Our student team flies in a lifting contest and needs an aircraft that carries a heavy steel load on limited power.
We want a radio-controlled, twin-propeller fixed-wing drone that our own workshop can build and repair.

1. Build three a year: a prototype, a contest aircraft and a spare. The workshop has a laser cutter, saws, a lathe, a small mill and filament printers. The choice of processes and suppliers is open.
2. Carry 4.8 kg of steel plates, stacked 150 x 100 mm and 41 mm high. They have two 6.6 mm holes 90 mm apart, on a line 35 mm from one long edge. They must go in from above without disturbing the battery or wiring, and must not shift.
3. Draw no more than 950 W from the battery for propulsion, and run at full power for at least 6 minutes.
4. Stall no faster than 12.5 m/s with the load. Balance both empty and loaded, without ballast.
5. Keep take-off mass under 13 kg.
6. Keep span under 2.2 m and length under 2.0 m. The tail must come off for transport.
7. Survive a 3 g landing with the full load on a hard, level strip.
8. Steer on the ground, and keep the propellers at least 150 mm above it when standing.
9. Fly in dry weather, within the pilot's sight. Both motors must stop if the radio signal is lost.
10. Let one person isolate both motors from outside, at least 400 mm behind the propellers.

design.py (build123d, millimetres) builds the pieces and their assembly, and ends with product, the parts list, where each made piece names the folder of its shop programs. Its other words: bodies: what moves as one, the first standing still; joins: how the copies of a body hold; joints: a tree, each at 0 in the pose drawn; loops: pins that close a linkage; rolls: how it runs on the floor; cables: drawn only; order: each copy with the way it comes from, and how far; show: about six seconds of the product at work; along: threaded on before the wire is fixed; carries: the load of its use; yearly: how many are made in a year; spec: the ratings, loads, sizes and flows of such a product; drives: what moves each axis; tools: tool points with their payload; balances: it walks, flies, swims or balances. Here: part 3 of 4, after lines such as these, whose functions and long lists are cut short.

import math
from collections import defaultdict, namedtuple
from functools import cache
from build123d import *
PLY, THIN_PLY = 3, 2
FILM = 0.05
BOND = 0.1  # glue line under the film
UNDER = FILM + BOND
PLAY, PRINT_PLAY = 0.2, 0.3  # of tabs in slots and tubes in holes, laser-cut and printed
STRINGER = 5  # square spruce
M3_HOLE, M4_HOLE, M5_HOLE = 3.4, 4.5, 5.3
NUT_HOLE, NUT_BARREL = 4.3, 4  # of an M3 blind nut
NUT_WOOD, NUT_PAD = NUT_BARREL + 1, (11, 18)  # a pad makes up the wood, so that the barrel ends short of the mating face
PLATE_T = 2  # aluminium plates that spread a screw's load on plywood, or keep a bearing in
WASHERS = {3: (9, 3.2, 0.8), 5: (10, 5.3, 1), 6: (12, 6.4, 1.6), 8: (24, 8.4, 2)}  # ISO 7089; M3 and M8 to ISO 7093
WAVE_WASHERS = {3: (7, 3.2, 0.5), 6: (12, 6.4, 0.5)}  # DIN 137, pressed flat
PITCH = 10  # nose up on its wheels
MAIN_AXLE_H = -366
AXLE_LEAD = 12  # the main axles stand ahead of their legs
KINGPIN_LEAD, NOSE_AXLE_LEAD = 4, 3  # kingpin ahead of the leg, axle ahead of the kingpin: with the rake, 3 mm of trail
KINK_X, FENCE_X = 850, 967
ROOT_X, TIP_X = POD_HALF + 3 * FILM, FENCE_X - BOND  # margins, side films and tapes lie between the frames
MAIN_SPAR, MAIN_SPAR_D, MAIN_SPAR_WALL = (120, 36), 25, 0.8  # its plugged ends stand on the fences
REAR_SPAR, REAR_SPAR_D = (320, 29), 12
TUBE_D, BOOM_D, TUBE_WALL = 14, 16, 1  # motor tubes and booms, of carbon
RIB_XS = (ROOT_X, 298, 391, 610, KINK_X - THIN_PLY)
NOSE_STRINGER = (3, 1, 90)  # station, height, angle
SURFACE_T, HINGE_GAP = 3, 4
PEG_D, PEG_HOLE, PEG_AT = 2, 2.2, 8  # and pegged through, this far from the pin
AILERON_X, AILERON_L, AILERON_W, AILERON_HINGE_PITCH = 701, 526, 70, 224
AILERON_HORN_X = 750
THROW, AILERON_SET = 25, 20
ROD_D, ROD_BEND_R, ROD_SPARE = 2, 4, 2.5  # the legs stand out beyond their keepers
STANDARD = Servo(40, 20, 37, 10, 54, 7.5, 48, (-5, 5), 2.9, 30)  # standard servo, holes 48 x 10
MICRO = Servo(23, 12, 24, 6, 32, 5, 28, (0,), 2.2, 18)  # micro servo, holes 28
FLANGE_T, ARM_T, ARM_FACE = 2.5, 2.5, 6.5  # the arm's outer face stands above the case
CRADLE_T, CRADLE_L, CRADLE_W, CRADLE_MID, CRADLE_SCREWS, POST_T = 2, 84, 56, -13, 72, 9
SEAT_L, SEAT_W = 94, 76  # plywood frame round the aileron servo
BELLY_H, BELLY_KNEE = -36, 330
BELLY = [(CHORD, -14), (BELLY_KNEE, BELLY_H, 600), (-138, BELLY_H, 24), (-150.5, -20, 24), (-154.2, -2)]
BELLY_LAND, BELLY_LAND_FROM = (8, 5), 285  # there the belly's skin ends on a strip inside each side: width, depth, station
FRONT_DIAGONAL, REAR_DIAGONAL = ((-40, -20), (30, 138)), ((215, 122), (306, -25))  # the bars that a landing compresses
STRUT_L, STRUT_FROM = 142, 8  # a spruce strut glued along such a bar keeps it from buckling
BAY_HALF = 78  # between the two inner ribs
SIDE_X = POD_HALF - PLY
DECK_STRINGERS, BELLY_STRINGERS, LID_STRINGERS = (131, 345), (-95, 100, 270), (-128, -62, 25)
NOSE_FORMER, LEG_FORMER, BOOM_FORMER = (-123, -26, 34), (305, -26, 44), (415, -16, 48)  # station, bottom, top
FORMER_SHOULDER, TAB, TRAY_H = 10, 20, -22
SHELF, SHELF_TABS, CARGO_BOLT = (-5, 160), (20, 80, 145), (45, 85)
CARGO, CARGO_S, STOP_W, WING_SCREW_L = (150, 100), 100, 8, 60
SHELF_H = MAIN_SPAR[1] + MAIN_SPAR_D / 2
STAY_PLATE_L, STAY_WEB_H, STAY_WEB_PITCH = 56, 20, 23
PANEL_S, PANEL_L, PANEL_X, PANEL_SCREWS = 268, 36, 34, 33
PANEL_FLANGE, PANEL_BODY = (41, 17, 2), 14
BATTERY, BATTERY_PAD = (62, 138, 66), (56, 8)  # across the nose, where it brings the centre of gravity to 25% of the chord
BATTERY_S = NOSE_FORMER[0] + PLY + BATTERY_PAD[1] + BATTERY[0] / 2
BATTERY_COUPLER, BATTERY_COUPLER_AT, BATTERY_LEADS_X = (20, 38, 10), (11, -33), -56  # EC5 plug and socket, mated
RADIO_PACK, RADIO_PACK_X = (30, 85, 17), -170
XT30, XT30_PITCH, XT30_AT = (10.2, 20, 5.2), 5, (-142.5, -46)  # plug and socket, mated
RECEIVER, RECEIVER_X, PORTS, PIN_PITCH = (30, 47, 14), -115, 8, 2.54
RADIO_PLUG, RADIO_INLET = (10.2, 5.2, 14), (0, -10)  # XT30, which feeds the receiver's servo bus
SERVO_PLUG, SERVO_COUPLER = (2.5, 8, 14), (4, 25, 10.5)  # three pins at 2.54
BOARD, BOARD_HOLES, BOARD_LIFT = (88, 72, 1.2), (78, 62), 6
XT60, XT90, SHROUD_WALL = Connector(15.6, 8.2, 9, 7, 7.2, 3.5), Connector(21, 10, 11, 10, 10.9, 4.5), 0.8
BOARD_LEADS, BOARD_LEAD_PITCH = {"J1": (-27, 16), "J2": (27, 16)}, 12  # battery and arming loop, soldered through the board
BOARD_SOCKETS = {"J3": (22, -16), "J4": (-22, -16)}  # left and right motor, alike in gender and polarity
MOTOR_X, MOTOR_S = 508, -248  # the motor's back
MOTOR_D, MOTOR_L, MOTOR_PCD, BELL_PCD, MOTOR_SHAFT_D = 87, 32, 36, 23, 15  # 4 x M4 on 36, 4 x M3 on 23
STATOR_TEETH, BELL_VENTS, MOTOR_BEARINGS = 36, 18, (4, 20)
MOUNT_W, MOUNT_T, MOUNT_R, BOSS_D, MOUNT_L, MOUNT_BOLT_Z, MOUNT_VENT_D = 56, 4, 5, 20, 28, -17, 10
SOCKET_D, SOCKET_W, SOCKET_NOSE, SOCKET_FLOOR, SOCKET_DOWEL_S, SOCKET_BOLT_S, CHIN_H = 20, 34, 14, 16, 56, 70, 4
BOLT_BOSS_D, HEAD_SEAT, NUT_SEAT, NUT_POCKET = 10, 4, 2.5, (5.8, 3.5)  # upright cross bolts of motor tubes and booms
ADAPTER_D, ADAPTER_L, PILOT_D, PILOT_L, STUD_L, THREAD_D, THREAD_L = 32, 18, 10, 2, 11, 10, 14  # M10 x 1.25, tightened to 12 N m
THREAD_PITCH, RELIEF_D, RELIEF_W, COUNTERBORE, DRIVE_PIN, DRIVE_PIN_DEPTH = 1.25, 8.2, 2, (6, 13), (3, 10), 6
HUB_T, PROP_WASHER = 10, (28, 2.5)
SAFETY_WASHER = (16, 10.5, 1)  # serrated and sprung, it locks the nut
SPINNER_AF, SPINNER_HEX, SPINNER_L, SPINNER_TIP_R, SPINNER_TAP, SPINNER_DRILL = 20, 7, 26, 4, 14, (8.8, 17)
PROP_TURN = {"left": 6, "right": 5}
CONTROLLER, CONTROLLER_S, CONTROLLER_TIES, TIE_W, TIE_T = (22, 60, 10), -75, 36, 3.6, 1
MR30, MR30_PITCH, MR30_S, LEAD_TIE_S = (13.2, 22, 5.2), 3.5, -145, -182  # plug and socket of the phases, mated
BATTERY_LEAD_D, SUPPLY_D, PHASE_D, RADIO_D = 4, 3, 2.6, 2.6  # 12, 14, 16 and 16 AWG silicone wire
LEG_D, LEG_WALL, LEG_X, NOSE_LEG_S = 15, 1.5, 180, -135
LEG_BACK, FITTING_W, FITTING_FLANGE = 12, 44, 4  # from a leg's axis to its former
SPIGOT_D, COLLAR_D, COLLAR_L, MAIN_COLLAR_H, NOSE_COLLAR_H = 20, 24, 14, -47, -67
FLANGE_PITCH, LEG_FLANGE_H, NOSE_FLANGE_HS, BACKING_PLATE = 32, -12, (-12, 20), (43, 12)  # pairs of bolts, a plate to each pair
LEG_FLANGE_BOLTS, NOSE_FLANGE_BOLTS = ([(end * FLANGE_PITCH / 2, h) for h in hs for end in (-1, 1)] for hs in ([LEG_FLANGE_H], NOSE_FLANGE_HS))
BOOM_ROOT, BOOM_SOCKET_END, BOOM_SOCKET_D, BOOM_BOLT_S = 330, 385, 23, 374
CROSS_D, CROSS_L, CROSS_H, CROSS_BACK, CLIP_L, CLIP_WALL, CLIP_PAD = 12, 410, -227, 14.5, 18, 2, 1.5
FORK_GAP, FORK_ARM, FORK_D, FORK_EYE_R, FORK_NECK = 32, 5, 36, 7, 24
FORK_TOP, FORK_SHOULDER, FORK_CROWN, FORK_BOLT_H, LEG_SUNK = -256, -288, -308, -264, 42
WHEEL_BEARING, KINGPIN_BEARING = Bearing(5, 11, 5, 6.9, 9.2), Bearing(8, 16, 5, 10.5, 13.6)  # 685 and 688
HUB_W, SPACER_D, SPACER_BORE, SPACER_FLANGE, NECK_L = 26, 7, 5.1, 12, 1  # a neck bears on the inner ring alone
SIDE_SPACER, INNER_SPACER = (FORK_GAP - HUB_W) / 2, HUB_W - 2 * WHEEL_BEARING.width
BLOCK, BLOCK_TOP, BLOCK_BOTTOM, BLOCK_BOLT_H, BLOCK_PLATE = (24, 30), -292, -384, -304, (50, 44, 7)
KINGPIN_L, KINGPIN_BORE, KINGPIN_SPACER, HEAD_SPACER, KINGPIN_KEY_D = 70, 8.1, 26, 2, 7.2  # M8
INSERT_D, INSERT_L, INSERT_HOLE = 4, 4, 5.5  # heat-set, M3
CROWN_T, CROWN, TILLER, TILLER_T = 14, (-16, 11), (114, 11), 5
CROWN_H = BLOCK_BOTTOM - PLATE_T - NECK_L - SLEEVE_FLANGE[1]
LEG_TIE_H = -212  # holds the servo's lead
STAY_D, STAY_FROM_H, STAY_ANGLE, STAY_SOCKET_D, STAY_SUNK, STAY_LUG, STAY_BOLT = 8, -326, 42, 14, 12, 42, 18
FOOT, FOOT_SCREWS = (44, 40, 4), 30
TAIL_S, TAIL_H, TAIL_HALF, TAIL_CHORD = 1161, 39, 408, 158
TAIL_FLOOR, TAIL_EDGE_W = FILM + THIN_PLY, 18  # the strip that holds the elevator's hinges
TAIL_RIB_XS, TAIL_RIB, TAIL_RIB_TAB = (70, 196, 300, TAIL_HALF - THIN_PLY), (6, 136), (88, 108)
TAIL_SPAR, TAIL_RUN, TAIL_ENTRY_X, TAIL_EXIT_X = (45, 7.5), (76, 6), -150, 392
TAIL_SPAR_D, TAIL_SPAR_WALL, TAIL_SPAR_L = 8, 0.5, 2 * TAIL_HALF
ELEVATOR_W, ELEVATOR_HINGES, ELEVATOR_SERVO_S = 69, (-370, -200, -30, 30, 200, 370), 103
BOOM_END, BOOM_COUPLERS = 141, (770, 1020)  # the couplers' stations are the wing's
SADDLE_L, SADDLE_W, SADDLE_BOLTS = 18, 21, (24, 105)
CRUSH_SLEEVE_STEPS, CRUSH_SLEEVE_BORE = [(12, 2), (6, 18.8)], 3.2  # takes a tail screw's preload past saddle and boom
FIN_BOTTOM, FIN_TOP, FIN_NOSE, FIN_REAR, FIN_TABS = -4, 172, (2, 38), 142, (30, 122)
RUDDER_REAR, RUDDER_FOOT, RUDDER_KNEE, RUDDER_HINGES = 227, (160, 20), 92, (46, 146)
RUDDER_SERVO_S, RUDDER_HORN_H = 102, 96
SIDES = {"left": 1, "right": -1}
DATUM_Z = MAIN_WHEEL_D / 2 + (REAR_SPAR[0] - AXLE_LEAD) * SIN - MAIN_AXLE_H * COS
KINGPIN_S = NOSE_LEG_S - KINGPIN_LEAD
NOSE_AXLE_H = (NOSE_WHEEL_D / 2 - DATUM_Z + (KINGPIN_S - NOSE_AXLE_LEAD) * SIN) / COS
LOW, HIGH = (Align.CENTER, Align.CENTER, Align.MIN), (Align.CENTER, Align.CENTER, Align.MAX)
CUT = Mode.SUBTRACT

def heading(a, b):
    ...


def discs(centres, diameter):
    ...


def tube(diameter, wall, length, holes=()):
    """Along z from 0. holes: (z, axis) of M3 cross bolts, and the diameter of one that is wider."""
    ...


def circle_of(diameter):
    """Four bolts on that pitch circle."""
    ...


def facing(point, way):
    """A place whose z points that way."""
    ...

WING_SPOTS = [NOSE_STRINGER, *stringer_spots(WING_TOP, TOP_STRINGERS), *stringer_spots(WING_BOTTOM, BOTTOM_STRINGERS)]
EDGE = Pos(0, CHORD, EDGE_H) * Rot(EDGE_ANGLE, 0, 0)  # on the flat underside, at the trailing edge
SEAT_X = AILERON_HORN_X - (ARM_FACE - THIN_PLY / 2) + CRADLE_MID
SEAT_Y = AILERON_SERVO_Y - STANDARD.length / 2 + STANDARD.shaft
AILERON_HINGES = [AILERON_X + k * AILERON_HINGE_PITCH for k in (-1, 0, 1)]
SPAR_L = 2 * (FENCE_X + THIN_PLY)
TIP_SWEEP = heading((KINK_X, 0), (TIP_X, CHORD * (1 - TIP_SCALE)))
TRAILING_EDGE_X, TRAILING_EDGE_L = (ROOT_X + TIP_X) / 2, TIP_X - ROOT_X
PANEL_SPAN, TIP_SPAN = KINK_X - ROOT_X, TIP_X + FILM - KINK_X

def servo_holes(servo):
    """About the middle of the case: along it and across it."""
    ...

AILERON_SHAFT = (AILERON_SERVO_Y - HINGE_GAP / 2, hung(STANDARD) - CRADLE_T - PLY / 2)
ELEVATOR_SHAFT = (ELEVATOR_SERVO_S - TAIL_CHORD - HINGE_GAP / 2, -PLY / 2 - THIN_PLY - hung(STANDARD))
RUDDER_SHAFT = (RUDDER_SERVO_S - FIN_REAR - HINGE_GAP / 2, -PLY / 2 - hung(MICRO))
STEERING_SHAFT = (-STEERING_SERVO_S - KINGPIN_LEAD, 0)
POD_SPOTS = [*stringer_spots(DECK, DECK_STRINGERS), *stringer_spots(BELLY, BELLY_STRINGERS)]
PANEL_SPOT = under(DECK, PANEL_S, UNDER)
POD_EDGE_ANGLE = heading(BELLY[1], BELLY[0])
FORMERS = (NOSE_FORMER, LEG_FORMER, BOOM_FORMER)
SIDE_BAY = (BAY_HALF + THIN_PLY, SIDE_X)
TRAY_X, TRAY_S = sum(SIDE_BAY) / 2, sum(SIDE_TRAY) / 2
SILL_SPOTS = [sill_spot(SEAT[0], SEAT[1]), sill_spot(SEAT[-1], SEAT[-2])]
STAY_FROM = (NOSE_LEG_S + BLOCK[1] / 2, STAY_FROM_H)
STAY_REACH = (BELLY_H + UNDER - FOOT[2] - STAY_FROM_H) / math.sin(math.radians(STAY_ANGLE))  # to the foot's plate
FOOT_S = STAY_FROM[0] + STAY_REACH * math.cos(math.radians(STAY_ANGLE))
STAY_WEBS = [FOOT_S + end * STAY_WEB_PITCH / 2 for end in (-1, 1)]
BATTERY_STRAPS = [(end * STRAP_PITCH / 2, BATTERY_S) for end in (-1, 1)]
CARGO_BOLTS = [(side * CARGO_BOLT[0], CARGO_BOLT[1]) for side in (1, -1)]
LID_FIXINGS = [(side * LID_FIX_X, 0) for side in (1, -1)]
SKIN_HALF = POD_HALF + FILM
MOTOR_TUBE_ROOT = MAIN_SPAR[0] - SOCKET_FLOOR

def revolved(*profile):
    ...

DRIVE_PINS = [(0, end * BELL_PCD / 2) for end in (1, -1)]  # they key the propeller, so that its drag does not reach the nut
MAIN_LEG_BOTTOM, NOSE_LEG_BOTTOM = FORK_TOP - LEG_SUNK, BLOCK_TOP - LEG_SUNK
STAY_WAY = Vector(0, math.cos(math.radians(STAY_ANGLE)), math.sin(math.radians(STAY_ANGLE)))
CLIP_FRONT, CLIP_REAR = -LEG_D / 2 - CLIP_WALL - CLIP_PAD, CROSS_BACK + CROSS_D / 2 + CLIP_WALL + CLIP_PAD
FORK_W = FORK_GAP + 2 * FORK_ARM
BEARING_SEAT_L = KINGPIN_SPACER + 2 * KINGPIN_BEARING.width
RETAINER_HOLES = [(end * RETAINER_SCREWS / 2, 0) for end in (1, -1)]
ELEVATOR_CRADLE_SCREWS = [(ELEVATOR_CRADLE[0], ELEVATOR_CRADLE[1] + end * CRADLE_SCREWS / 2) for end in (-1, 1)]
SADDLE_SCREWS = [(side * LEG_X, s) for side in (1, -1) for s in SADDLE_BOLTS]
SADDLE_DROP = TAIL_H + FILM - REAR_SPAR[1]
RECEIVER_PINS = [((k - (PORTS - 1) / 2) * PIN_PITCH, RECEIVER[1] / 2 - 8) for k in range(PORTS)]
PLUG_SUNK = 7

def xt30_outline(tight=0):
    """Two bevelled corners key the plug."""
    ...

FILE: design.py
@cache
def make_receiver():
    with BuildPart() as part:
        with BuildSketch():
            RectangleRounded(*RECEIVER[:2], 2)
        extrude(amount=RECEIVER[2])
        with Locations((0, RECEIVER_PINS[0][1], RECEIVER[2])):
            Box(PORTS * PIN_PITCH, SERVO_PLUG[1], PLUG_SUNK, align=HIGH, mode=CUT)
        with BuildSketch(Plane.XY.offset(RECEIVER[2])):
            with Locations(RADIO_INLET):
                add(xt30_outline(0.04))
        extrude(amount=-PLUG_SUNK, mode=CUT)
        with Locations(*((x, y + k * PIN_PITCH, RECEIVER[2] - PLUG_SUNK) for x, y in RECEIVER_PINS for k in (-1, 0, 1))):
            Box(0.64, 0.64, 6, align=LOW)
        for x, tip in ((8, (0, 0, 40)), (-8, (-40, 0, 0))):  # two antennas, at right angles
            root = Vector(x, 1 - RECEIVER[1] / 2, 6)
            with BuildLine():
                FilletPolyline(root, root + (0, -24, 0), root + (0, -24, 0) + tip, radius=6)
            with BuildSketch(Plane(root, z_dir=(0, -1, 0))):
                Circle(0.6)
            sweep()
    return part.part


@cache
def make_servo_plug():
    with BuildPart() as part:
        Box(*SERVO_PLUG, align=LOW)
        with GridLocations(0, PIN_PITCH, 1, 3):
            Box(0.62, 0.62, 7, align=LOW, mode=CUT)
    return part.part


def xt_outline(size, wall=0):
    """Two bevelled corners key the plug."""
    with BuildSketch() as sketch:
        Rectangle(size.width - 2 * wall, size.thickness - 2 * wall)
        chamfer(sketch.vertices().group_by(Axis.X)[0], 0.3 * size.thickness - 0.6 * wall)
    return sketch.sketch


def female(size, body):
    """The live half: its nose stands on z = 0, with the contacts sunk in it."""
    with BuildPart() as part:
        extrude(xt_outline(size), -body)
        extrude(xt_outline(size, SHROUD_WALL - 0.02), size.nose)
        with GridLocations(size.pitch, 0, 2, 1):
            Cylinder(size.pin / 2, size.nose, align=LOW, mode=CUT)
    return part.part


def male(size):
    """The rim of its shroud lies on z = 0."""
    with BuildPart() as part:
        extrude(xt_outline(size), size.nose + size.body)
        extrude(xt_outline(size, SHROUD_WALL), size.nose, mode=CUT)
        with Locations(*((pole * size.pitch / 2, 0, size.nose) for pole in (1, -1))):
            Cylinder(size.pin / 2, size.nose - 1, align=HIGH)
    return part.part


@cache
def make_board_socket():
    with BuildPart() as part:
        add(female(XT60, XT60.body))
        with Locations(*((pole * XT60.pitch / 2, 0, -XT60.body) for pole in (1, -1))):
            Cylinder(2.2, 3.5, align=HIGH)
    return part.part


@cache
def make_power_plug():
    return male(XT60)


@cache
def make_arming_plug():
    half, cups, splay, high = XT90.pitch / 2, XT90.nose + XT90.body - 1, 3, 20
    with BuildPart() as part:
        add(male(XT90))
        with BuildLine(Plane.XZ):
            FilletPolyline((-half, cups), (-half - splay, cups + high), (half + splay, cups + high), (half, cups), radius=5)
        with BuildSketch(Plane((-half, 0, cups), z_dir=(-splay, 0, high))):
            Circle(BATTERY_LEAD_D / 2)
        sweep()
    return part.part


def panel_flange():
    with BuildSketch() as sketch:
        RectangleRounded(*PANEL_FLANGE[:2], 3)
        with GridLocations(PANEL_SCREWS, 0, 2, 1):
            Circle(M3_HOLE / 2, mode=CUT)
    return sketch.sketch


@cache
def make_arming_socket():
    """The plug meets the ring of its 5.6 ohm resistor first, so the capacitors fill at 9 A, in 30 ms, before the main contact closes."""
    with BuildPart() as part:
        extrude(panel_flange(), PANEL_FLANGE[2])
        with Locations((0, 0, PANEL_FLANGE[2])):
            add(female(XT90, PANEL_FLANGE[2] + PANEL_BODY))
    return part.part


@cache
def make_radio_switch():
    with BuildPart() as part:
        extrude(panel_flange(), PANEL_FLANGE[2])
        Box(*XT90[:2], PANEL_BODY, align=HIGH)
        with Locations((2.5, 0, PANEL_FLANGE[2])):
            Box(5, 4, 5, align=LOW)
    return part.part


BOARD_CORNER_R, BOARD_HOLE_D, BOARD_PIN_HOLE_D, BOARD_LEAD_HOLE_D = 3, 3.2, 4.5, 3.75
FUSE_AT, FUSE_PEG_D = (0, 16), 2.4  # holder for an ATO blade fuse


@cache
def make_power_board():
    with BuildPart() as part:
        with BuildSketch():
            RectangleRounded(*BOARD[:2], BOARD_CORNER_R)
            with GridLocations(*BOARD_HOLES, 2, 2):
                Circle(BOARD_HOLE_D / 2, mode=CUT)
            with Locations(*BOARD_SOCKETS.values()):
                with GridLocations(XT60.pitch, 0, 2, 1):
                    Circle(BOARD_PIN_HOLE_D / 2, mode=CUT)
            with Locations(*BOARD_LEADS.values()):
                with GridLocations(BOARD_LEAD_PITCH, 0, 2, 1):
                    Circle(BOARD_LEAD_HOLE_D / 2, mode=CUT)
            add(discs([FUSE_AT], FUSE_PEG_D), mode=CUT)
        extrude(amount=BOARD[2])
    return part.part


# Standard parts


@cache
def make_cap_screw(d, length):
    head, key = {3: (5.5, 2.5), 4: (7, 3), 5: (8.5, 4), 8: (13, 6)}[d]  # ISO 4762
    with BuildPart() as part:
        Cylinder(head / 2, d, align=LOW)
        Cylinder(d / 2, length, align=HIGH)
        with BuildSketch(Plane.XY.offset(d)):
            RegularPolygon(key / 2, 6, major_radius=False)
        extrude(amount=-0.55 * d, mode=CUT)
    return part.part


@cache
def make_button_screw(length):
    with BuildPart() as part:  # ISO 7380 M3
        add(revolved((0, -length), (1.5, -length), (1.5, 0), (2.85, 0), (2.85, 0.25), (2.3, 1), (1.3, 1.65), (0, 1.65)))
        with BuildSketch(Plane.XY.offset(1.65)):
            RegularPolygon(1, 6, major_radius=False)
        extrude(amount=-1.1, mode=CUT)
    return part.part


@cache
def make_tapping_screw(d, length):
    head, high = 0.95 * d, 0.83 * d
    with BuildPart() as part:
        add(revolved(
            (0, -length), (0.1 * d, -length), (d / 2, 0.8 * d - length), (d / 2, 0), (head, 0), (head, 0.58 * high), (0.65 * head, high), (0, high)
        ))
        with Locations((0, 0, high)):
            with PolarLocations(0, 2, angular_range=180):
                Box(d, 0.2 * d, 0.4 * d, align=HIGH, mode=CUT)
    return part.part


@cache
def make_lock_nut(d):
    flats, hexagon, high = {3: (5.5, 2.4, 4), 5: (8, 4.7, 6.2), 8: (13, 6.8, 9.2)}[d]  # ISO 10511
    with BuildPart() as part:
        with BuildSketch():
            RegularPolygon(flats / 2, 6, major_radius=False)
        extrude(amount=hexagon)
        Cylinder(0.47 * flats, high, align=LOW)
        Cylinder(d / 2, high, align=LOW, mode=CUT)
    return part.part


@cache
def make_blind_nut():
    # Without the prongs that bite into the wood
    return revolved((1.5, -NUT_BARREL), (2.1, -NUT_BARREL), (2.1, 0), (5, 0), (5, 1), (1.5, 1))


@cache
def make_wing_screw():
    with BuildPart() as part:  # DIN 316 M6
        Cone(6, 4.8, 7.8, align=LOW)
        with BuildSketch(Plane.XZ):
            Polygon((4, 2.8), (5.6, 2.8), (15, 13.8), (10.2, 15.6), (4, 7.8), align=None)
            mirror(about=Plane.YZ)
        extrude(amount=1.2, both=True)
        Cylinder(3, WING_SCREW_L, align=HIGH)
    return part.part


@cache
def make_cargo_nut():
    with BuildPart() as part:  # ISO 4032 M6
        with BuildSketch():
            RegularPolygon(5, 6, major_radius=False)
            Circle(3, mode=CUT)
        extrude(amount=5.2)
    return part.part


@cache
def make_washer(d):
    outside, bore, thickness = WASHERS[d]
    return tube(outside, (outside - bore) / 2, thickness)


@cache
def make_wave_washer(d):
    outside, bore, thickness = WAVE_WASHERS[d]
    return tube(outside, (outside - bore) / 2, thickness)


@cache
def make_insert():
    return revolved((1.5, -INSERT_L), (INSERT_D / 2, -INSERT_L), (INSERT_D / 2, 0), (1.5, 0))


@cache
def make_pin(d, length):
    with BuildPart() as part:
        Cylinder(d / 2, length, align=LOW)
        chamfer(part.edges().filter_by(GeomType.CIRCLE), 0.3)
    return part.part


def tube_plug(diameter, wall):
    outside, bore = diameter / 2, diameter / 2 - wall + 0.02  # without the ribs that grip in the tube
    return revolved((0, -8), (bore - 0.6, -8), (bore, -7), (bore, 0), (outside, 0), (outside, 1), (outside - 1, 2), (0, 2))


@cache
def make_boom_plug():
    return tube_plug(BOOM_D, TUBE_WALL)


@cache
def make_spar_plug():
    return tube_plug(MAIN_SPAR_D, MAIN_SPAR_WALL)


@cache
def make_cross_tube_plug():
    return tube_plug(CROSS_D, TUBE_WALL)


@cache
def make_board_spacer():
    return tube(6, 1.4, BOARD_LIFT)


@cache
def make_inner_ring(size):
    return tube(size.inner_face, (size.inner_face - size.bore) / 2, size.width)


@cache
def make_outer_ring(size):
    outside, face, shield, wide = size.outside / 2, size.outer_face / 2, size.inner_face / 2 + 0.05, size.width
    return revolved((face, 0), (outside, 0), (outside, wide), (face, wide), (face, wide - 0.3), (shield, wide - 0.3), (shield, 0.3), (face, 0.3))


# Where each copy goes, what holds it, and the order of assembly

AIR = Pos(0, 0, DATUM_Z) * Rot(-PITCH, 0, 0)
TAIL = Pos(0, TAIL_S, TAIL_H)
LEFT, AFT, UP = Vector(1, 0, 0), Vector(0, 1, 0), Vector(0, 0, 1)
PLACES, BODIES = defaultdict(list), {"frame": []}
JOINS, JOINTS, LOOPS, DRIVES, ORDER = [], [], [], [], []


def place(piece, *spots, body="frame"):
    """Sets copies of a piece in the airframe, and gives their names."""
    first = len(PLACES[piece]) + 1
    PLACES[piece] += [AIR * at for at in spots]
    names = [f"{piece}-{first + k}" for k in range(len(spots))]
    BODIES.setdefault(body, []).extend(names)
    return names


def where(at):
    """A place or point of the airframe, as it stands."""
    return [round(v, 4) for v in (AIR * (at if isinstance(at, Location) else Pos(at))).position]


def way(direction):
    return [round(v, 6) for v in (Rot(-PITCH, 0, 0) * Pos(Vector(direction).normalized())).position]


def x_of(at):
    return Plane(at).x_dir


def z_of(at):
    return Plane(at).z_dir


def join(how, these, those):
    JOINS.extend([a, b, how] for a in these for b in those)


def put(names, direction=None, travel=60):
    return {"put": names} if direction is None else {"put": names, "from": way(direction), "travel": travel}


def tied(names):
    return {"put": names, "in_place": "tied"}


def group(name, steps, direction, travel):
    return [{"group": name, "steps": steps}, put([f"@{name}"], direction, travel)]


def hinge(name, on, at, axis, **more):
    JOINTS.append({"name": name, "type": "hinge", "on": on, "moves": name, "at": where(at), "axis": way(axis), **more})

def across(x, thickness, sign):
    """A flat piece whose inner face stands at x on that side."""
    return Pos(x if sign > 0 else -x - thickness, 0, 0) * Location(Plane.YZ)


def on_spot(x, station, height, angle=0):
    return Pos(x, station, height) * Rot(angle, 0, 0)


def bolted(screw, middle, head, grip, nut="Lock nut M3", body="frame"):
    """The steps for a screw through grip, with its head toward one side and a lock nut on the other."""
    middle, head = Vector(middle), Vector(head)
    return [
        put(place(screw, facing(middle + head * grip / 2, head), body=body), head, 70),
        put(place(nut, facing(middle - head * grip / 2, -head), body=body), -head, 15),
    ]


def flange_bolts(former, x, heights, joint, wood):
    """The steps that bolt a leg's fitting to its former at 0.4 N m, with plates on the plywood and washers on the plastic; the nuts are at the front.
    joint: the station where the two meet; wood: the way to the former's side."""
    back, face = Vector(x, joint, 0) + wood * PLY, Vector(x, joint, 0) - wood * FITTING_FLANGE
    holes = [LEFT * dx + UP * h for h in heights for dx, _ in LEG_FLANGE_BOLTS]
    plates = place("Backing plate", *(Plane(back + UP * h, x_dir=LEFT, z_dir=wood).location for h in heights))
    washers = place("Washer M3", *(facing(face + hole, -wood) for hole in holes))
    join("glue", plates, former)
    ends = back + wood * PLATE_T, face - wood * WASHERS[3][2]
    steps = [put(plates, wood, 10), put(washers, -wood, 10)]
    for hole in holes:
        steps += bolted("Button screw M3x16", (ends[0] + ends[1]) / 2 + hole, AFT, (ends[0] - ends[1]).length)
    return steps


def captive_nut(on_axis, tube_d, socket):
    """Bonded into its pocket under a tube's socket."""
    nut = place("Lock nut M3", Pos(on_axis) * Pos(0, 0, -tube_d / 2 - NUT_SEAT) * OVER)
    join("glue", nut, socket)
    return put(nut, -UP, 15)


def upright_bolt(screw, on_axis, tube_d):
    """A shear pin: it is only drawn up snug, and its lock nut keeps it."""
    return put(place(screw, Pos(on_axis) * Pos(0, 0, tube_d / 2 + HEAD_SEAT)), UP, 70)


def blind_nuts(plate, plate_t, face, points, turn=0):
    """The steps that glue pads to the face whose z points out of a plate, and set the nuts into them in epoxy."""
    spots = [face * Pos(*p) * Rot(0, 0, turn) for p in points]
    pads = place("Nut pad" if plate_t == PLY else "Thick nut pad", *spots)
    nuts = place("Blind nut", *(at * Pos(0, 0, NUT_WOOD - plate_t) for at in spots))
    join("glue", pads, plate)
    JOINS.extend([nut, pad, "glue"] for nut, pad in zip(nuts, pads))
    return [put(pads, z_of(face), 10), put(nuts, z_of(face), 10)]


def screwed(screw, face, points, body="frame"):
    """Machine screws that have no lock nut are set with thread locker; those in blind nuts take 0.35 N m."""
    return put(place(screw, *(face * Pos(*p) for p in points), body=body), z_of(face), 30)


OVER = Rot(0, 180, 0)
Linkage = namedtuple("Linkage", "case middle servo screws link lead")


def linkage(name, pivot, servo, shaft, face, hand, rod, stands=0, grip=ARM_T):
    """A servo whose arm and rod turn the body name about pivot's x. face: the outer face of arm and horn; hand: the way that the shaft points."""
    label, turned, spin = "Servo" if servo is STANDARD else "Rudder servo", Rot(stands, 0, 0), Rot(0, 0, 90 - 90 * hand)
    axis = pivot * Pos(face - hand * ARM_FACE, *shaft)
    case = axis * Rot(0, 90 - 90 * hand, 0)
    unit = place(f"{label} case", case) + place(f"{label} arm", axis * turned * spin, body=f"{name} servo")
    middle = Pos(0, servo.shaft - servo.length / 2, 0)
    screws = screwed(f"{label} screw", case * middle * Pos(-servo.sunk, 0, 0) * Location(Plane.YZ), servo_holes(servo))
    eyes = [(pivot * Pos(face, *centre) * turned * Pos(0, 0, -servo.arm)).position for centre in (shaft, (0, 0))]
    out = x_of(pivot) * hand
    run = Pos((eyes[0] + eyes[1]) / 2 + out * (PLAY + ROD_BEND_R)) * Rot(*pivot.orientation) * Rot(heading(shaft, (0, 0)), 0, 0) * spin
    wire = place(rod, run, body=f"{name} rod")
    keepers = []
    for end, thickness in ((-hand, ARM_T), (hand, grip)):
        corner = run * Pos(0, end * math.hypot(*shaft) / 2, 0) * Rot(90 + 90 * end, 0, 0)
        keepers += place("Keeper" if thickness == ARM_T else "Tiller keeper", corner, body=f"{name} rod")
    join("snap", keepers, wire)
    travel = [-THROW - stands, THROW - stands]
    hinge(name, "frame", pivot * Pos(face, 0, 0), x_of(pivot), range=travel)
    hinge(f"{name} servo", "frame", axis, x_of(pivot), range=travel)
    hinge(f"{name} rod", f"{name} servo", eyes[0], x_of(pivot))
    LOOPS.append({"between": [f"{name} rod", name], "at": where(eyes[1]), "axis": way(x_of(pivot))})
    DRIVES.append({
        "joint": f"{name} servo",
        "by": unit,
        "speed": 400,
        **({"rated": 1, "peak": 2} if servo is STANDARD else {"rated": 0.3, "peak": 0.6}),  # a servo holds half of its stall torque for long
    })
    lead = [(case * Pos(3.5 - servo.height, servo.shaft - servo.length - reach, 0)).position for reach in (14, 0)]
    return Linkage(case, axis * middle * spin, unit, screws, [put(wire, out, 15), put(keepers, -out, 30)], lead)


def hinged(name, pivot, stands, xs, frame, flap):
    """The steps that glue and peg hinges into a frame before it is covered, and those that fit the control surface to them."""
    turned = pivot * Rot(stands, 0, 0)
    fixed = place("Hinge fixed leaf", *(pivot * Pos(x, 0, 0) for x in xs))
    moving = place("Hinge moving leaf", *(turned * Pos(x, 0, 0) for x in xs), body=name)
    frame_pegs = place("Hinge peg", *(pivot * Pos(x, -PEG_AT, 0) for x in xs))
    flap_pegs = place("Hinge peg", *(turned * Pos(x, PEG_AT, 0) for x in xs), body=name)
    join("glue", fixed + frame_pegs, frame)
    join("glue", moving + flap_pegs, flap)
    return (
        [*(put([a, b], Plane(pivot).y_dir, 20) for a, b in zip(fixed, moving)), put(frame_pegs, z_of(pivot), 10)],
        [put(flap, Plane(turned).y_dir, 100), put(flap_pegs, z_of(turned), 10)],
    )


def horned(piece, name, at, flap):
    names = place(piece, at * Location(Plane.YZ), body=name)
    join("glue", names, flap)
    return put(names, -z_of(at), 10)


def bearing(label, at, inner_body, outer_body):
    return place(f"{label} inner ring", at, body=inner_body) + place(f"{label} outer ring", at, body=outer_body)


def wheel(name, kind, centre, carrier, head):
    """The steps that build a wheel and bolt it into its fork."""
    axle = Pos(centre) * Rot(0, 90, 0)
    hub, rubber = place(f"{kind} hub", axle, body=name), place(f"{kind} tyre", axle, body=name)
    bearings = [bearing("Bearing", axle * Pos(0, 0, z), carrier, name) for z in (INNER_SPACER / 2, -HUB_W / 2)]
    join("press", [rings[1] for rings in bearings], hub)
    inner = place("Inner spacer", axle * Pos(0, 0, -INNER_SPACER / 2), body=carrier)
    outer = place("Side spacer", axle * Pos(0, 0, FORK_GAP / 2) * OVER, axle * Pos(0, 0, -FORK_GAP / 2), body=carrier)
    hinge(name, carrier, centre, LEFT)
    steps = [
        put(hub + rubber), put(bearings[0], LEFT, 20), put(inner, -LEFT, 30), put(bearings[1], -LEFT, 20), put(outer[:1], LEFT, 10),
        put(outer[1:], -LEFT, 10),
    ]
    washers = [put(place("Washer M5", facing(centre + out * FORK_W / 2, out), body=carrier), out, 10) for out in (head, -head)]
    screw, nut = bolted("Screw M5x55", centre, head, FORK_W + 2 * WASHERS[5][2], "Lock nut M5", carrier)
    return [*group(name, steps, -UP, 100), washers[0], screw, washers[1], nut]


# The pod's frame is threaded together on the spars.
pod_ribs = place("Pod rib", *(across(BAY_HALF, THIN_PLY, sign) for sign in SIDES.values()))
pod_sides = place("Pod side", *(across(SIDE_X, PLY, sign) for sign in SIDES.values()))
main_spar = place("Main spar", Pos(-SPAR_L / 2, *MAIN_SPAR) * Rot(0, 90, 0))
rear_spar = place("Rear spar", Pos(-SPAR_L / 2, *REAR_SPAR) * Rot(0, 90, 0))
spars = main_spar + rear_spar
formers = [
    name for piece, size in zip(
        ("Nose former", "Leg former", "Boom former"), FORMERS
    ) for name in place(piece, Pos(0, size[0] + PLY, 0) * Location(Plane.XZ))
]
battery_tray = place("Battery tray", Pos(0, 0, TRAY_H))
cargo_shelf = place("Cargo shelf", Pos(0, 0, SHELF_H))
side_trays = place("Board tray", Pos(TRAY_X, 0, TRAY_H)) + place("Radio tray", Pos(-TRAY_X, 0, TRAY_H))
join("glue", spars + formers, pod_ribs + pod_sides)
join("glue", battery_tray + cargo_shelf, pod_ribs)
join("glue", battery_tray, formers[:1])
ORDER += [
    put(pod_ribs[1:]),
    put(spars, LEFT, SPAR_L),
    put(formers, LEFT, 500),
    put(battery_tray, LEFT, 300),
    put(cargo_shelf, LEFT, 300),
    put(pod_ribs[:1], LEFT, TIP_X),
]

# The nose socket's screws point forward, away from the pack, and their heads lie deep in its pad.
nose_socket = place("Nose socket", Pos(0, NOSE_LEG_S, 0))
ORDER += [put(nose_socket, -AFT), *flange_bolts(formers[:1], 0, NOSE_FLANGE_HS, NOSE_FORMER[0], AFT)]
battery_pad = place("Battery pad", Pos(0, NOSE_FORMER[0] + PLY + BATTERY_PAD[1], 0) * Location(Plane.XZ))
join("glue", battery_pad, formers[:1])
ORDER.append(put(battery_pad, AFT, 20))

belly_lands = []
for k, sign in enumerate(SIDES.values()):
    out, x = LEFT * sign, sign * LEG_X
    fitting = place("Leg fitting", Pos(x, REAR_SPAR[0], 0))
    join("glue", fitting, rear_spar)
    join("glue", side_trays[k : k + 1], [pod_ribs[k], pod_sides[k]])
    ORDER += [put(side_trays[k : k + 1], out, 200), put(fitting, out, TIP_X)]
    ORDER += flange_bolts(formers[1:2], x, [LEG_FLANGE_H], LEG_FORMER[0] + PLY, -AFT)
    ORDER += [captive_nut((x, BOOM_BOLT_S, REAR_SPAR[1]), BOOM_D, fitting), put(pod_sides[k : k + 1], out, TIP_X)]
    on_side, on_rib = sign * (SIDE_X - STRINGER / 2), sign * (SIDE_BAY[0] + STRINGER / 2)
    struts = place("Pod strut", *(
        on_spot(strut_x, *a, heading(a, b)) * Pos(0, STRUT_FROM + STRUT_L / 2, 0) * Rot(0, 0, 90)
        for strut_x, (a, b) in ((on_side, FRONT_DIAGONAL), (on_side, REAR_DIAGONAL), (on_rib, REAR_DIAGONAL))
    ))
    land = place("Belly land", across(SIDE_X - BELLY_LAND[0], BELLY_LAND[0], sign))
    join("glue", struts[:2] + land, pod_sides[k : k + 1])
    join("glue", struts[2:], pod_ribs[k : k + 1])
    ORDER += [put(struts, UP, 200), put(land, -UP, 40)]
    belly_lands += land

cargo_nuts = place("Cargo nut", *(Pos(*p, SHELF_H) * OVER for p in CARGO_BOLTS))
bolt_plate = place("Bolt plate", Pos(0, CARGO_BOLT[1], SHELF_H - PLY))
cargo_stop = place("Cargo stop", Pos(0, CARGO_S + (CARGO[1] + STOP_W) / 2, SHELF_H + PLY))
ORDER += [put(bolt_plate, -UP, 150), put(cargo_nuts, -UP, 150), put(cargo_stop, UP, 150)]
pod_stringers = []
for at in (on_spot(0, *s) for s in POD_SPOTS):
    pod_stringers += place("Pod stringer", at)
    ORDER.append(put(pod_stringers[-1:], z_of(at), 20))
SILLS = [on_spot(0, *s) for s in SILL_SPOTS]
pod_sills = place("Sill", SILLS[0] * Pos(0, 0, -PLY - BOND), SILLS[1] * Pos(0, 0, -PLY))
join("glue", pod_sills, pod_ribs + pod_sides)
ORDER += [put([sill], z_of(at), 20) for sill, at in zip(pod_sills, SILLS)]
PANEL, STAY_PLATE, BOARD_AT = on_spot(0, *PANEL_SPOT), Pos(0, FOOT_S, BELLY_H + UNDER), Pos(TRAY_X, TRAY_S, TRAY_H)
PANEL_HOLES = [(x + end * PANEL_SCREWS / 2, 0) for x in (PANEL_X, -PANEL_X) for end in (1, -1)]
FOOT_HOLES = [(end * FOOT_SCREWS / 2, 0) for end in (1, -1)]
BOARD_SCREWS = [(x * BOARD_HOLES[0] / 2, y * BOARD_HOLES[1] / 2) for x in (1, -1) for y in (1, -1)]
panel, stay_plate = place("Switch panel", PANEL * Pos(0, 0, -PLY)), place("Stay plate", STAY_PLATE)
POD_EDGE = on_spot(0, *BELLY[0], POD_EDGE_ANGLE)
pod_edge = place("Pod edge", POD_EDGE * Pos(0, 0, UNDER))
join("glue", pod_stringers, pod_ribs + pod_sides)
stay_webs = place("Stay web", *(Pos(0, s + PLY / 2, BELLY_H + UNDER + PLY + STAY_WEB_H / 2) * Location(Plane.XZ) for s in STAY_WEBS))
join("glue", panel + stay_plate + stay_webs + pod_edge, pod_ribs)
join("glue", stay_webs, stay_plate)
join("glue", bolt_plate + cargo_stop, cargo_shelf)
join("glue", cargo_nuts, bolt_plate)
ORDER += [put(panel, z_of(PANEL), 20), put(stay_webs, -UP, 40), put(stay_plate, -UP, 40), put(pod_edge, -z_of(POD_EDGE), 40)]
ORDER += [
    *blind_nuts(panel, PLY, PANEL * Pos(0, 0, -PLY) * OVER, PANEL_HOLES),
    *blind_nuts(stay_plate, PLY, STAY_PLATE * Pos(0, 0, PLY), FOOT_HOLES),
    *blind_nuts(side_trays[:1], THIN_PLY, BOARD_AT * OVER, BOARD_SCREWS),
    *blind_nuts(pod_sills[1:], PLY, SILLS[1] * Pos(0, 0, -PLY) * OVER, LID_FIXINGS),
]

PACK_AT = Pos(RADIO_PACK_X, TRAY_S, TRAY_H + THIN_PLY)
battery, radio_pack = place("Battery", Pos(0, BATTERY_S, TRAY_H + PLY) * Rot(0, 0, 90)), place("Radio pack", PACK_AT)
straps, radio_strap = place("Battery strap", *(Pos(*at, TRAY_H + PLY) * Rot(0, 0, 90) for at in BATTERY_STRAPS)), place("Radio strap", PACK_AT)
join("tie", straps, battery + battery_tray)
join("tie", radio_strap, radio_pack + side_trays[1:])
ORDER += [put(battery + radio_pack, UP, 200), tied(straps + radio_strap)]

belly, deck = place("Belly film", Pos()), place("Deck film", Pos())
join("glue", belly, pod_ribs + pod_sides + pod_edge + belly_lands + pod_sills[:1])
join("glue", deck, pod_ribs + pod_sides + panel + pod_edge + pod_stringers[: len(DECK_STRINGERS)] + belly)
ORDER += [put(belly, -UP, 100), put(deck, UP, 100)]

# The booms slide in after covering; one bolt holds each in the pod.
booms = place("Boom", *(Pos(sign * LEG_X, BOOM_ROOT, REAR_SPAR[1]) * Rot(-90, 0, 0) for sign in SIDES.values()))
ORDER += [put(booms, AFT, 250), *(upright_bolt("Screw M3x30", (sign * LEG_X, BOOM_BOLT_S, REAR_SPAR[1]), BOOM_D) for sign in SIDES.values())]

# The wings
AILERON_PIVOT = EDGE * Pos(0, HINGE_GAP / 2, UNDER + PLY / 2)
CRADLE_HOLES = [(0, end * CRADLE_SCREWS / 2) for end in (1, -1)]
LINKS, motor_sockets = {}, {}
for k, (side, sign) in enumerate(SIDES.items()):
    out, hand, name, stands = LEFT * sign, side.title(), f"{side} aileron", sign * AILERON_SET
    handed = Rot(0, 90 - 90 * sign, 0) * Pos(0, 0, -SURFACE_T / 2)  # a sheet is turned over for the right wing
    side_film = place("Pod side film", across(SKIN_HALF, FILM, sign))
    ribs = place("Wing rib", *(across(x, THIN_PLY, sign) for x in RIB_XS))
    motor_ribs = place("Motor rib", *(across(x, PLY, sign) for x in (MOTOR_X - SOCKET_W / 2 - PLY, MOTOR_X + SOCKET_W / 2)))
    servo_ribs = place("Servo rib", *(across(x, THIN_PLY, sign) for x in (SEAT_X - SEAT_W / 2, SEAT_X + SEAT_W / 2 - THIN_PLY)))
    kink_rib, tip_rib = place("Kink rib", across(KINK_X, THIN_PLY, sign)), place("Tip rib", across(TIP_X - THIN_PLY, THIN_PLY, sign))
    socket = motor_sockets[side] = place("Motor socket", Pos(sign * MOTOR_X, *MAIN_SPAR))
    dowels = place(
        "Dowel", *(facing((sign * (MOTOR_X + end * (SOCKET_W / 2 + PLY)), SOCKET_DOWEL_S, MAIN_SPAR[1]), -out * end) for end in (-1, 1))
    )
    stringers = place("Wing stringer", *(on_spot(sign * (ROOT_X + KINK_X) / 2, *s) for s in WING_SPOTS))
    tip_edge = place("Tip edge", Pos(sign * KINK_X, *NOSE_STRINGER[:2]) * Rot(0, 90 - 90 * sign, 0) * Rot(0, 0, TIP_SWEEP))
    edge = place("Trailing edge" if sign > 0 else "Right trailing edge", EDGE * Pos(sign * TRAILING_EDGE_X, 0, UNDER))
    flap_at = AILERON_PIVOT * Rot(stands, 0, 0)
    aileron = place("Aileron", flap_at * Pos(sign * AILERON_X, 0, 0) * handed, body=name)
    hinges_in, aileron_on = hinged(name, AILERON_PIVOT, stands, [sign * x for x in AILERON_HINGES], edge, aileron)
    seat_at = EDGE * Pos(sign * SEAT_X, SEAT_Y, UNDER)
    seat = place("Servo seat", seat_at)
    panel_ribs = ribs + motor_ribs + servo_ribs
    join("glue", side_film, pod_sides[k : k + 1] + deck + belly)
    join("glue", panel_ribs + kink_rib + tip_rib, spars + edge)
    join("glue", kink_rib, ribs[-1:])
    join("glue", stringers, panel_ribs)
    join("glue", socket, main_spar + motor_ribs + dowels)
    join("glue", tip_edge, stringers[:1] + tip_rib)
    join("glue", seat, servo_ribs)
    ORDER += [put(names, out, TIP_X) for names in (side_film, ribs[:3] + motor_ribs[:1], socket, motor_ribs[1:])]
    ORDER += [put(dowels[:1], -out, 20), put(dowels[1:], out, 20), captive_nut((sign * MOTOR_X, SOCKET_BOLT_S, MAIN_SPAR[1]), TUBE_D, socket)]
    ORDER += [
        put(ribs[3:] + servo_ribs, out, 400),
        put(stringers, out, TIP_X),
        put(kink_rib, out, 150),
        put(tip_rib, out, 20),
        put(tip_edge, -AFT, 20),
        put(edge + seat, -z_of(EDGE), 30),
    ]
    ORDER += [*blind_nuts(seat, PLY, seat_at * Pos(0, 0, PLY), CRADLE_HOLES, 90), *hinges_in]
    tape, skins = place(f"{hand} seam tape", Pos(sign * KINK_X, 0, 0)), []
    root_tape = place(f"{hand} root tape", Pos(sign * (ROOT_X - FILM), 0, 0))
    ORDER.append({"put": tape + root_tape, "in_place": "wound"})
    for face, direction in (("bottom", -UP - AFT), ("top", UP)):
        film = place(f"{hand} {face} film", Pos(min(sign * ROOT_X, sign * KINK_X), 0, 0))
        tip = place(f"{hand} tip {face} film", Pos(min(sign * KINK_X, sign * (KINK_X + TIP_SPAN)), 0, 0))
        join("glue", film, panel_ribs + edge + root_tape)
        join("glue", tip, kink_rib + tip_rib + edge)
        ORDER += [put(film, direction, 100), put(tip, direction, 100)]
        skins += film + tip
    JOINS += [[lower, upper, "glue"] for lower, upper in zip(skins, skins[2:])]
    join("glue", tape, ribs[-1:] + skins)
    join("glue", root_tape, ribs[:1] + side_film)
    fence = place("Fence", across(FENCE_X, THIN_PLY, sign))
    faces = place("Fence inner film", across(FENCE_X - FILM, FILM, sign)) + place("Fence outer film", across(FENCE_X + THIN_PLY, FILM, sign))
    spar_plug = place("Spar plug", facing((sign * SPAR_L / 2, *MAIN_SPAR), out))
    join("glue", fence, tip_rib + spars + faces)
    join("glue", faces[:1], skins[-1:])
    join("press", spar_plug, main_spar)
    ORDER += [*group(f"{side} fence", [put(fence), put(faces[:1], -out, 20), put(faces[1:], out, 20)], out, 20), put(spar_plug, out, 20)]

    LINKS[name] = link = linkage(name, AILERON_PIVOT, STANDARD, AILERON_SHAFT, sign * (AILERON_HORN_X + THIN_PLY / 2), sign, "Aileron rod", stands)
    ORDER += [*aileron_on, horned("Horn", name, flap_at * Pos(sign * AILERON_HORN_X, 0, 0), aileron)]
    ORDER += group(f"{name} servo", [put(place("Servo cradle", link.middle)), put(link.servo, z_of(EDGE)), link.screws], -z_of(EDGE), 60)
    ORDER += [screwed("Button screw M3x8", seat_at * Pos(0, 0, -CRADLE_T) * OVER, CRADLE_HOLES), *link.link]

# The main undercarriage is built on the bench and pushed up into its fittings.
cross_tube = place("Cross tube", Pos(-CROSS_L / 2, REAR_SPAR[0] + CROSS_BACK, CROSS_H) * Rot(0, 90, 0))
steps = [put(cross_tube)]
for side, sign in SIDES.items():
    leg = Vector(sign * LEG_X, REAR_SPAR[0], 0)
    plug = place("Cross tube plug", facing((sign * CROSS_L / 2, REAR_SPAR[0] + CROSS_BACK, CROSS_H), LEFT * sign))
    join("press", plug, cross_tube)
    steps += [
        put(place("Cross clip", Pos(leg + UP * CROSS_H)), LEFT * sign),
        put(plug, LEFT * sign, 10),
        put(place("Main leg", Pos(leg + UP * MAIN_LEG_BOTTOM)), UP, 100),
        put(place("Main fork", Pos(leg)), -UP),
    ]
    steps += bolted("Screw M3x40", leg + UP * CROSS_H + AFT * (CLIP_FRONT + CLIP_REAR) / 2, -AFT, CLIP_REAR - CLIP_FRONT)
    steps += bolted("Screw M3x30", leg + UP * FORK_BOLT_H, -AFT, FORK_NECK)
    steps += wheel(f"{side} wheel", "Main", leg + UP * MAIN_AXLE_H - AFT * AXLE_LEAD, "frame", -LEFT * sign)
COLLARS = [Vector(sign * LEG_X, REAR_SPAR[0], MAIN_COLLAR_H) for sign in SIDES.values()]
ORDER += [put(place("Leg collar", *(Pos(at) * OVER for at in COLLARS)), -UP, 30), *group("main gear", steps, -UP, 100)]
for at, sign in zip(COLLARS, SIDES.values()):
    ORDER += bolted("Screw M3x30", at, LEFT * sign, COLLAR_D)

# The nose leg: the fork turns on a kingpin in two bearings, and a servo behind the block steers it.
NOSE, KINGPIN = Vector(0, NOSE_LEG_S, 0), Vector(0, KINGPIN_S, 0)


def on_kingpin(piece, height, hanging=False):
    """A piece of the stack that the kingpin clamps: it stands on that height, or hangs from it."""
    return place(piece, facing(KINGPIN + UP * height, -UP if hanging else UP), body="steering")


block, fork = place("Nose block", Pos(NOSE)), place("Nose fork", Pos(KINGPIN), body="steering")
SHOULDER_H = BLOCK_BOTTOM + BEARING_SEAT_L
lower, upper = (bearing("Kingpin bearing", Pos(KINGPIN + UP * h), "steering", "frame") for h in (BLOCK_BOTTOM, SHOULDER_H - KINGPIN_BEARING.width))
sleeve = on_kingpin("Crown sleeve", BLOCK_BOTTOM, hanging=True)
UNDER_BLOCK = Pos(KINGPIN + UP * BLOCK_BOTTOM) * OVER
inserts = place("Insert M3", *(UNDER_BLOCK * Pos(*p) for p in RETAINER_HOLES))
join("press", [lower[1], upper[1], *inserts], block)
join("glue", sleeve, fork)
LINKS["steering"] = link = linkage(
    "steering", Plane(KINGPIN, x_dir=-UP, z_dir=-LEFT).location, STANDARD, STEERING_SHAFT, TILLER_T - CROWN_H, 1, "Steering rod", grip=TILLER_T
)
stay_from = Vector(0, *STAY_FROM)
steps = [
    put(block),
    put(inserts, -UP, 10),
    put(on_kingpin("Kingpin", SHOULDER_H + HEAD_SPACER), -UP, 60),
    put(on_kingpin("Head spacer", SHOULDER_H), -UP, 80),
    put(upper, -UP, 80),
    put(on_kingpin("Kingpin spacer", BLOCK_BOTTOM + KINGPIN_BEARING.width), -UP, 80),
    put(lower, -UP, 40),
    put(place("Bearing retainer", UNDER_BLOCK), -UP, 40),
    screwed("Button screw M3x6", UNDER_BLOCK * Pos(0, 0, PLATE_T), RETAINER_HOLES),
    put(link.servo, -UP),
    link.screws,
    *group("nose fork", [put(fork), put(sleeve, UP, 20)], -UP, 40),
    put(on_kingpin("Washer M8", CROWN_H - CROWN_T, hanging=True), -UP, 20),
    put(on_kingpin("Lock nut M8", CROWN_H - CROWN_T - WASHERS[8][2], hanging=True), -UP, 20),
    *link.link,
]
steps += wheel("nose wheel", "Nose", KINGPIN + UP * NOSE_AXLE_H - AFT * NOSE_AXLE_LEAD, "steering", LEFT)
nose_leg = place("Nose leg", Pos(NOSE + UP * NOSE_LEG_BOTTOM))
steps += [put(nose_leg, UP), *bolted("Screw M3x30", NOSE + UP * BLOCK_BOLT_H, LEFT, BLOCK[0])]
steps += [
    put(place("Stay", Plane(stay_from + STAY_WAY * STAY_SUNK, x_dir=LEFT, z_dir=STAY_WAY).location), STAY_WAY),
    put(place("Stay foot", Pos(stay_from + STAY_WAY * STAY_REACH)), STAY_WAY),
]
for reach in (STAY_SUNK + STAY_BOLT, STAY_REACH - STAY_SUNK - STAY_BOLT):
    steps += bolted("Screw M3x20", stay_from + STAY_WAY * reach, LEFT, STAY_SOCKET_D)
ORDER += [
    put(place("Leg collar", Pos(NOSE + UP * NOSE_COLLAR_H) * OVER), -UP),
    *group("nose gear", steps, -UP, 150),
    *bolted("Screw M3x30", NOSE + UP * NOSE_COLLAR_H, LEFT, COLLAR_D),
]
leg_tie = place("Leg tie", Pos(NOSE + UP * LEG_TIE_H))
join("tie", leg_tie, nose_leg)
ORDER += [screwed("Button screw M3x10", STAY_PLATE * Pos(0, 0, -FOOT[2]) * OVER, FOOT_HOLES), tied(leg_tie)]

# The tail is built flat, and bolted to the booms through four sleeves, which are bonded in with their saddles.
tail_plate = place("Tail plate", TAIL * Pos(0, 0, FILM))
tail_ribs = place("Tail rib", *(TAIL * across(x, THIN_PLY, sign) for sign in SIDES.values() for x in TAIL_RIB_XS))
tail_spar = place("Tail spar", TAIL * Pos(-TAIL_HALF, *TAIL_SPAR) * Rot(0, 90, 0))
tail_nose = place("Tail nose", TAIL * Pos(0, TAIL_RIB[0] - STRINGER / 2, TAIL_FLOOR + STRINGER / 2))
tail_edge = place("Tail edge", TAIL * Pos(0, TAIL_CHORD - TAIL_EDGE_W / 2, TAIL_FLOOR))
tail_films = place("Tail bottom film", TAIL) + place("Tail top film", TAIL)
ELEVATOR_PIVOT = TAIL * Pos(0, TAIL_CHORD + HINGE_GAP / 2, TAIL_FLOOR + PLY / 2)
elevator = place("Elevator", ELEVATOR_PIVOT * Pos(0, 0, -SURFACE_T / 2), body="elevator")
hinges_in, elevator_on = hinged("elevator", ELEVATOR_PIVOT, 0, ELEVATOR_HINGES, tail_edge, elevator)
join("glue", tail_ribs, tail_plate + tail_spar + tail_films[1:])
join("glue", tail_nose + tail_edge + tail_films[:1], tail_plate)
join("glue", tail_films[:1], tail_films[1:])
steps = [
    put(tail_plate),
    *blind_nuts(tail_plate, THIN_PLY, TAIL * Pos(0, 0, TAIL_FLOOR), SADDLE_SCREWS + ELEVATOR_CRADLE_SCREWS, 90),
    put(tail_ribs, UP, 20),
    put(tail_spar, LEFT, TAIL_SPAR_L + 10),
    put(tail_nose + tail_edge, UP, 20),
    *hinges_in,
]
fin_tapes = [name for side, sign in SIDES.items() for name in place(f"{side.title()} fin tape", TAIL * Pos(sign * (TAIL_HALF - FILM), 0, 0))]
join("glue", tail_films[1:], fin_tapes + tail_edge)
steps += [put(tail_films[:1], -UP - 2 * AFT, 20), put(fin_tapes, UP, 20), put(tail_films[1:], UP, 20)]
for k, (side, sign) in enumerate(SIDES.items()):
    out, name = LEFT * sign, f"{side} rudder"
    fin = place("Fin", TAIL * across(TAIL_HALF, PLY, sign))
    faces = place("Fin inner film", TAIL * across(TAIL_HALF - FILM, FILM, sign)) + place("Fin outer film", TAIL * across(TAIL_HALF + PLY, FILM, sign))
    rudder = place("Rudder", TAIL * across(TAIL_HALF, SURFACE_T, sign), body=name)
    pivot = TAIL * Plane((sign * (TAIL_HALF + PLY / 2), FIN_REAR + HINGE_GAP / 2, 0), x_dir=-UP * sign, z_dir=out).location
    LINKS[name] = link = linkage(name, pivot, MICRO, RUDDER_SHAFT, -sign * (RUDDER_HORN_H + THIN_PLY / 2), -sign, "Rudder rod")
    cradle = place("Rudder cradle", link.middle * Rot(180, 0, 0))
    hinges_in, rudder_on = hinged(name, pivot, 0, [-sign * h for h in RUDDER_HINGES], fin, rudder)
    join("glue", fin, tail_plate + [tail_ribs[4 * k + 3]] + faces + cradle)
    join("glue", fin_tapes[k : k + 1], [tail_ribs[4 * k + 3], faces[0]])
    steps += [*group(f"{side} fin", [put(fin), *hinges_in, put(faces[:1], -out, 20), put(faces[1:], out, 20)], out, 20), *rudder_on]
    steps += [
        horned("Rudder horn", name, pivot * Pos(-sign * RUDDER_HORN_H, 0, 0), rudder),
        *group(f"{name} servo", [put(cradle), put(link.servo, -out, 30), link.screws], -out, 30),
        *link.link,
    ]
LINKS["elevator"] = link = linkage("elevator", ELEVATOR_PIVOT, STANDARD, ELEVATOR_SHAFT, -THIN_PLY / 2, -1, "Elevator rod")
steps += [*elevator_on, horned("Horn", "elevator", ELEVATOR_PIVOT, elevator)]
steps += group("elevator servo", [put(place("Servo cradle", link.middle * Rot(180, 0, 0))), put(link.servo, -UP), link.screws], -UP, 30)
steps += [screwed("Button screw M3x8", TAIL * Pos(0, 0, FILM - CRADLE_T) * Rot(180, 0, 0), [(x, -s) for x, s in ELEVATOR_CRADLE_SCREWS]), *link.link]
for s in SADDLE_BOLTS:
    on_booms = [Pos(sign * LEG_X, TAIL_S + s, REAR_SPAR[1]) for sign in SIDES.values()]
    saddles, sleeves = place("Saddle", *on_booms), place("Crush sleeve", *(at * Pos(0, 0, SADDLE_DROP) * OVER for at in on_booms))
    JOINS += [[a, b, "glue"] for these, those in ((saddles, booms), (sleeves, booms), (sleeves, saddles)) for a, b in zip(these, those)]
    ORDER += [put(saddles, AFT, 150), put(sleeves, UP, 30)]
boom_plugs = place("Boom plug", *(facing((sign * LEG_X, TAIL_S + BOOM_END, REAR_SPAR[1]), AFT) for sign in SIDES.values()))
JOINS += [[plug, boom, "press"] for plug, boom in zip(boom_plugs, booms)]
ORDER += [put(boom_plugs, AFT, 10), *group("tail", steps, UP, 100)]
seat = TAIL * Pos(0, 0, FILM - sum(length for _, length in CRUSH_SLEEVE_STEPS)) * OVER
for piece, thickness in (("Washer M3", WASHERS[3][2]), ("Wave washer M3", WAVE_WASHERS[3][2])):
    ORDER.append(put(place(piece, *(seat * Pos(*p) for p in SADDLE_SCREWS)), -UP, 10))
    seat *= Pos(0, 0, thickness)
ORDER.append(screwed("Screw M3x30", seat, SADDLE_SCREWS))

# The tail's leads part at two places on the right boom, so that the tail comes off the boom and the boom off the pod.
for station in BOOM_COUPLERS:
    on_boom = Pos(-LEG_X, station, REAR_SPAR[1])
    couplers = place("Servo coupler", *(on_boom * Pos(k * SERVO_COUPLER[0], 0, BOOM_D / 2) for k in (-1, 0, 1)))
    tie = place("Boom tie", on_boom * Rot(90, 0, 0))
    join("tie", tie, couplers + booms[1:])
    ORDER += [*(put([coupler], UP, 20) for coupler in couplers), tied(tie)]

# The propeller drives. Each tube is bonded into its socket and its mount, and bolted across both. The arms' first bending modes lie between
# 700 and 1200 rpm, so 550 to 1500 rpm is barred: the throttle curve steps over it. The aircraft taxies below it, on 4 N, and flies from 2000 up.
# Each rotor is balanced with its propeller to 15 g mm. The drive pins are pressed home on the bench, before the adapter meets the motor.
for side, sign in SIDES.items():
    name, on_tube = f"{side} propeller", lambda s: Pos(sign * MOTOR_X, s, MAIN_SPAR[1]) * Rot(90, 0, 0)
    motor = on_tube(MOTOR_S)
    rotor = motor * Rot(0, 0, PROP_TURN[side])
    nose, seat = rotor * Pos(0, 0, MOTOR_L), rotor * Pos(0, 0, MOTOR_L + ADAPTER_L)
    stator, bell = place("Motor stator", motor), place("Motor bell", rotor, body=name)
    inside = place("Motor winding", motor) + place("Motor bearing", *(motor * Pos(0, 0, z) for z in MOTOR_BEARINGS))
    adapter_name, nut_name = ("Propeller adapter", "Spinner nut") if sign > 0 else ("Left-hand adapter", "Left-hand spinner nut")
    adapter = place(adapter_name, nose, body=name)
    motor_tube, mount = place("Motor tube", on_tube(MOTOR_TUBE_ROOT)), place("Motor mount", motor)
    coupler = place("Phase coupler", Pos(sign * MOTOR_X, MR30_S, MAIN_SPAR[1] + TUBE_D / 2))
    pins = place("Drive pin", *(seat * Pos(*p, -DRIVE_PIN_DEPTH) for p in DRIVE_PINS), body=name)
    controller = place("Controller", Pos(sign * MOTOR_X, CONTROLLER_S, MAIN_SPAR[1] + (TUBE_D + CONTROLLER[2]) / 2))
    ties = place("Controller tie", *(on_tube(CONTROLLER_S + end * CONTROLLER_TIES / 2) for end in (1, -1)))
    phase_tie, lead_tie = place("Phase tie", on_tube(MR30_S)), place("Lead tie", on_tube(LEAD_TIE_S))
    join("press", pins, adapter)
    join("glue", motor_tube, mount + motor_sockets[side])
    join("tie", ties, controller + motor_tube)
    join("tie", phase_tie, coupler + motor_tube)
    join("tie", lead_tie, motor_tube)
    hinge(name, "frame", motor, -AFT)
    DRIVES.append({"joint": name, "by": stator + bell, "rated": 1.2, "peak": 1.45, "speed": 3200 * 6})  # the peak is at 16 A in the phases
    ORDER += [
        put(motor_tube, -AFT, 150),
        upright_bolt("Screw M3x25", (sign * MOTOR_X, SOCKET_BOLT_S, MAIN_SPAR[1]), TUBE_D),
        put(mount, -AFT),
        *bolted("Screw M3x25", (motor * Pos(0, 0, MOUNT_BOLT_Z)).position, LEFT * sign, BOSS_D),
        put(stator + inside + bell, -AFT, 20),
    ]
    ORDER += [
        screwed("Screw M4x10", motor * Pos(0, 0, -MOUNT_T) * OVER, circle_of(MOTOR_PCD)),
        put(controller + coupler, UP, 20),
        tied(ties + phase_tie + lead_tie),
        *group(f"{side} adapter", [put(adapter), put(pins, -AFT, 20)], -AFT, 20),
        screwed("Screw M3x10", seat * Pos(0, 0, -COUNTERBORE[1]), circle_of(BELL_PCD), name),
    ]
    stack = ((f"{side.title()} propeller", HUB_T), ("Propeller washer", PROP_WASHER[1]), ("Safety washer", SAFETY_WASHER[2]), (nut_name, SPINNER_L))
    for piece, thickness in stack:
        ORDER.append(put(place(piece, seat, body=name), -AFT, 40))
        seat *= Pos(0, 0, thickness)

# Board, radio and cargo clamp go in through the lid's opening.
BOARD_TOP = BOARD_AT * Pos(0, 0, THIN_PLY + BOARD_LIFT + BOARD[2])
RECEIVER_AT = Pos(RECEIVER_X, TRAY_S, TRAY_H + THIN_PLY)
board = place("Power board", BOARD_TOP * Pos(0, 0, -BOARD[2]))
sockets, plugs = (place(half, *(BOARD_TOP * Pos(*p, XT60.body) for p in BOARD_SOCKETS.values())) for half in ("Board socket", "Power plug"))
receiver = place("Receiver", RECEIVER_AT)
radio_coupler = place("Radio coupler", Pos(*XT30_AT, TRAY_H + THIN_PLY))
battery_coupler = place("Battery coupler", Pos(*BATTERY_COUPLER_AT, TRAY_H + PLY) * Rot(0, 0, 90))
radio_plug = place("Radio plug", RECEIVER_AT * Pos(*RADIO_INLET, RECEIVER[2] - PLUG_SUNK))
servo_plugs = place("Servo plug", *(RECEIVER_AT * Pos(*p, RECEIVER[2] - PLUG_SUNK) for p in RECEIVER_PINS))
arming_socket, arming_plug = place("Arming socket", PANEL * Pos(PANEL_X, 0, 0)), place("Arming plug", PANEL * Pos(PANEL_X, 0, PANEL_FLANGE[2]))
join("solder", sockets, board)
# Foam tape that peels off, and on the couplers only under the aircraft's half
join("glue", receiver + radio_coupler, side_trays[1:])
join("glue", battery_coupler, battery_tray)
# Plugs hold by their sprung contacts and pull out by hand
join("press", servo_plugs + radio_plug, receiver)
JOINS += [[plug, socket, "press"] for plug, socket in zip(plugs + arming_plug, sockets + arming_socket)]
ORDER += [
    put(place("Board spacer", *(BOARD_AT * Pos(*p, THIN_PLY) for p in BOARD_SCREWS)), UP, 200),
    *group("board", [put(board), put(sockets, UP, 10)], UP, 200),
]
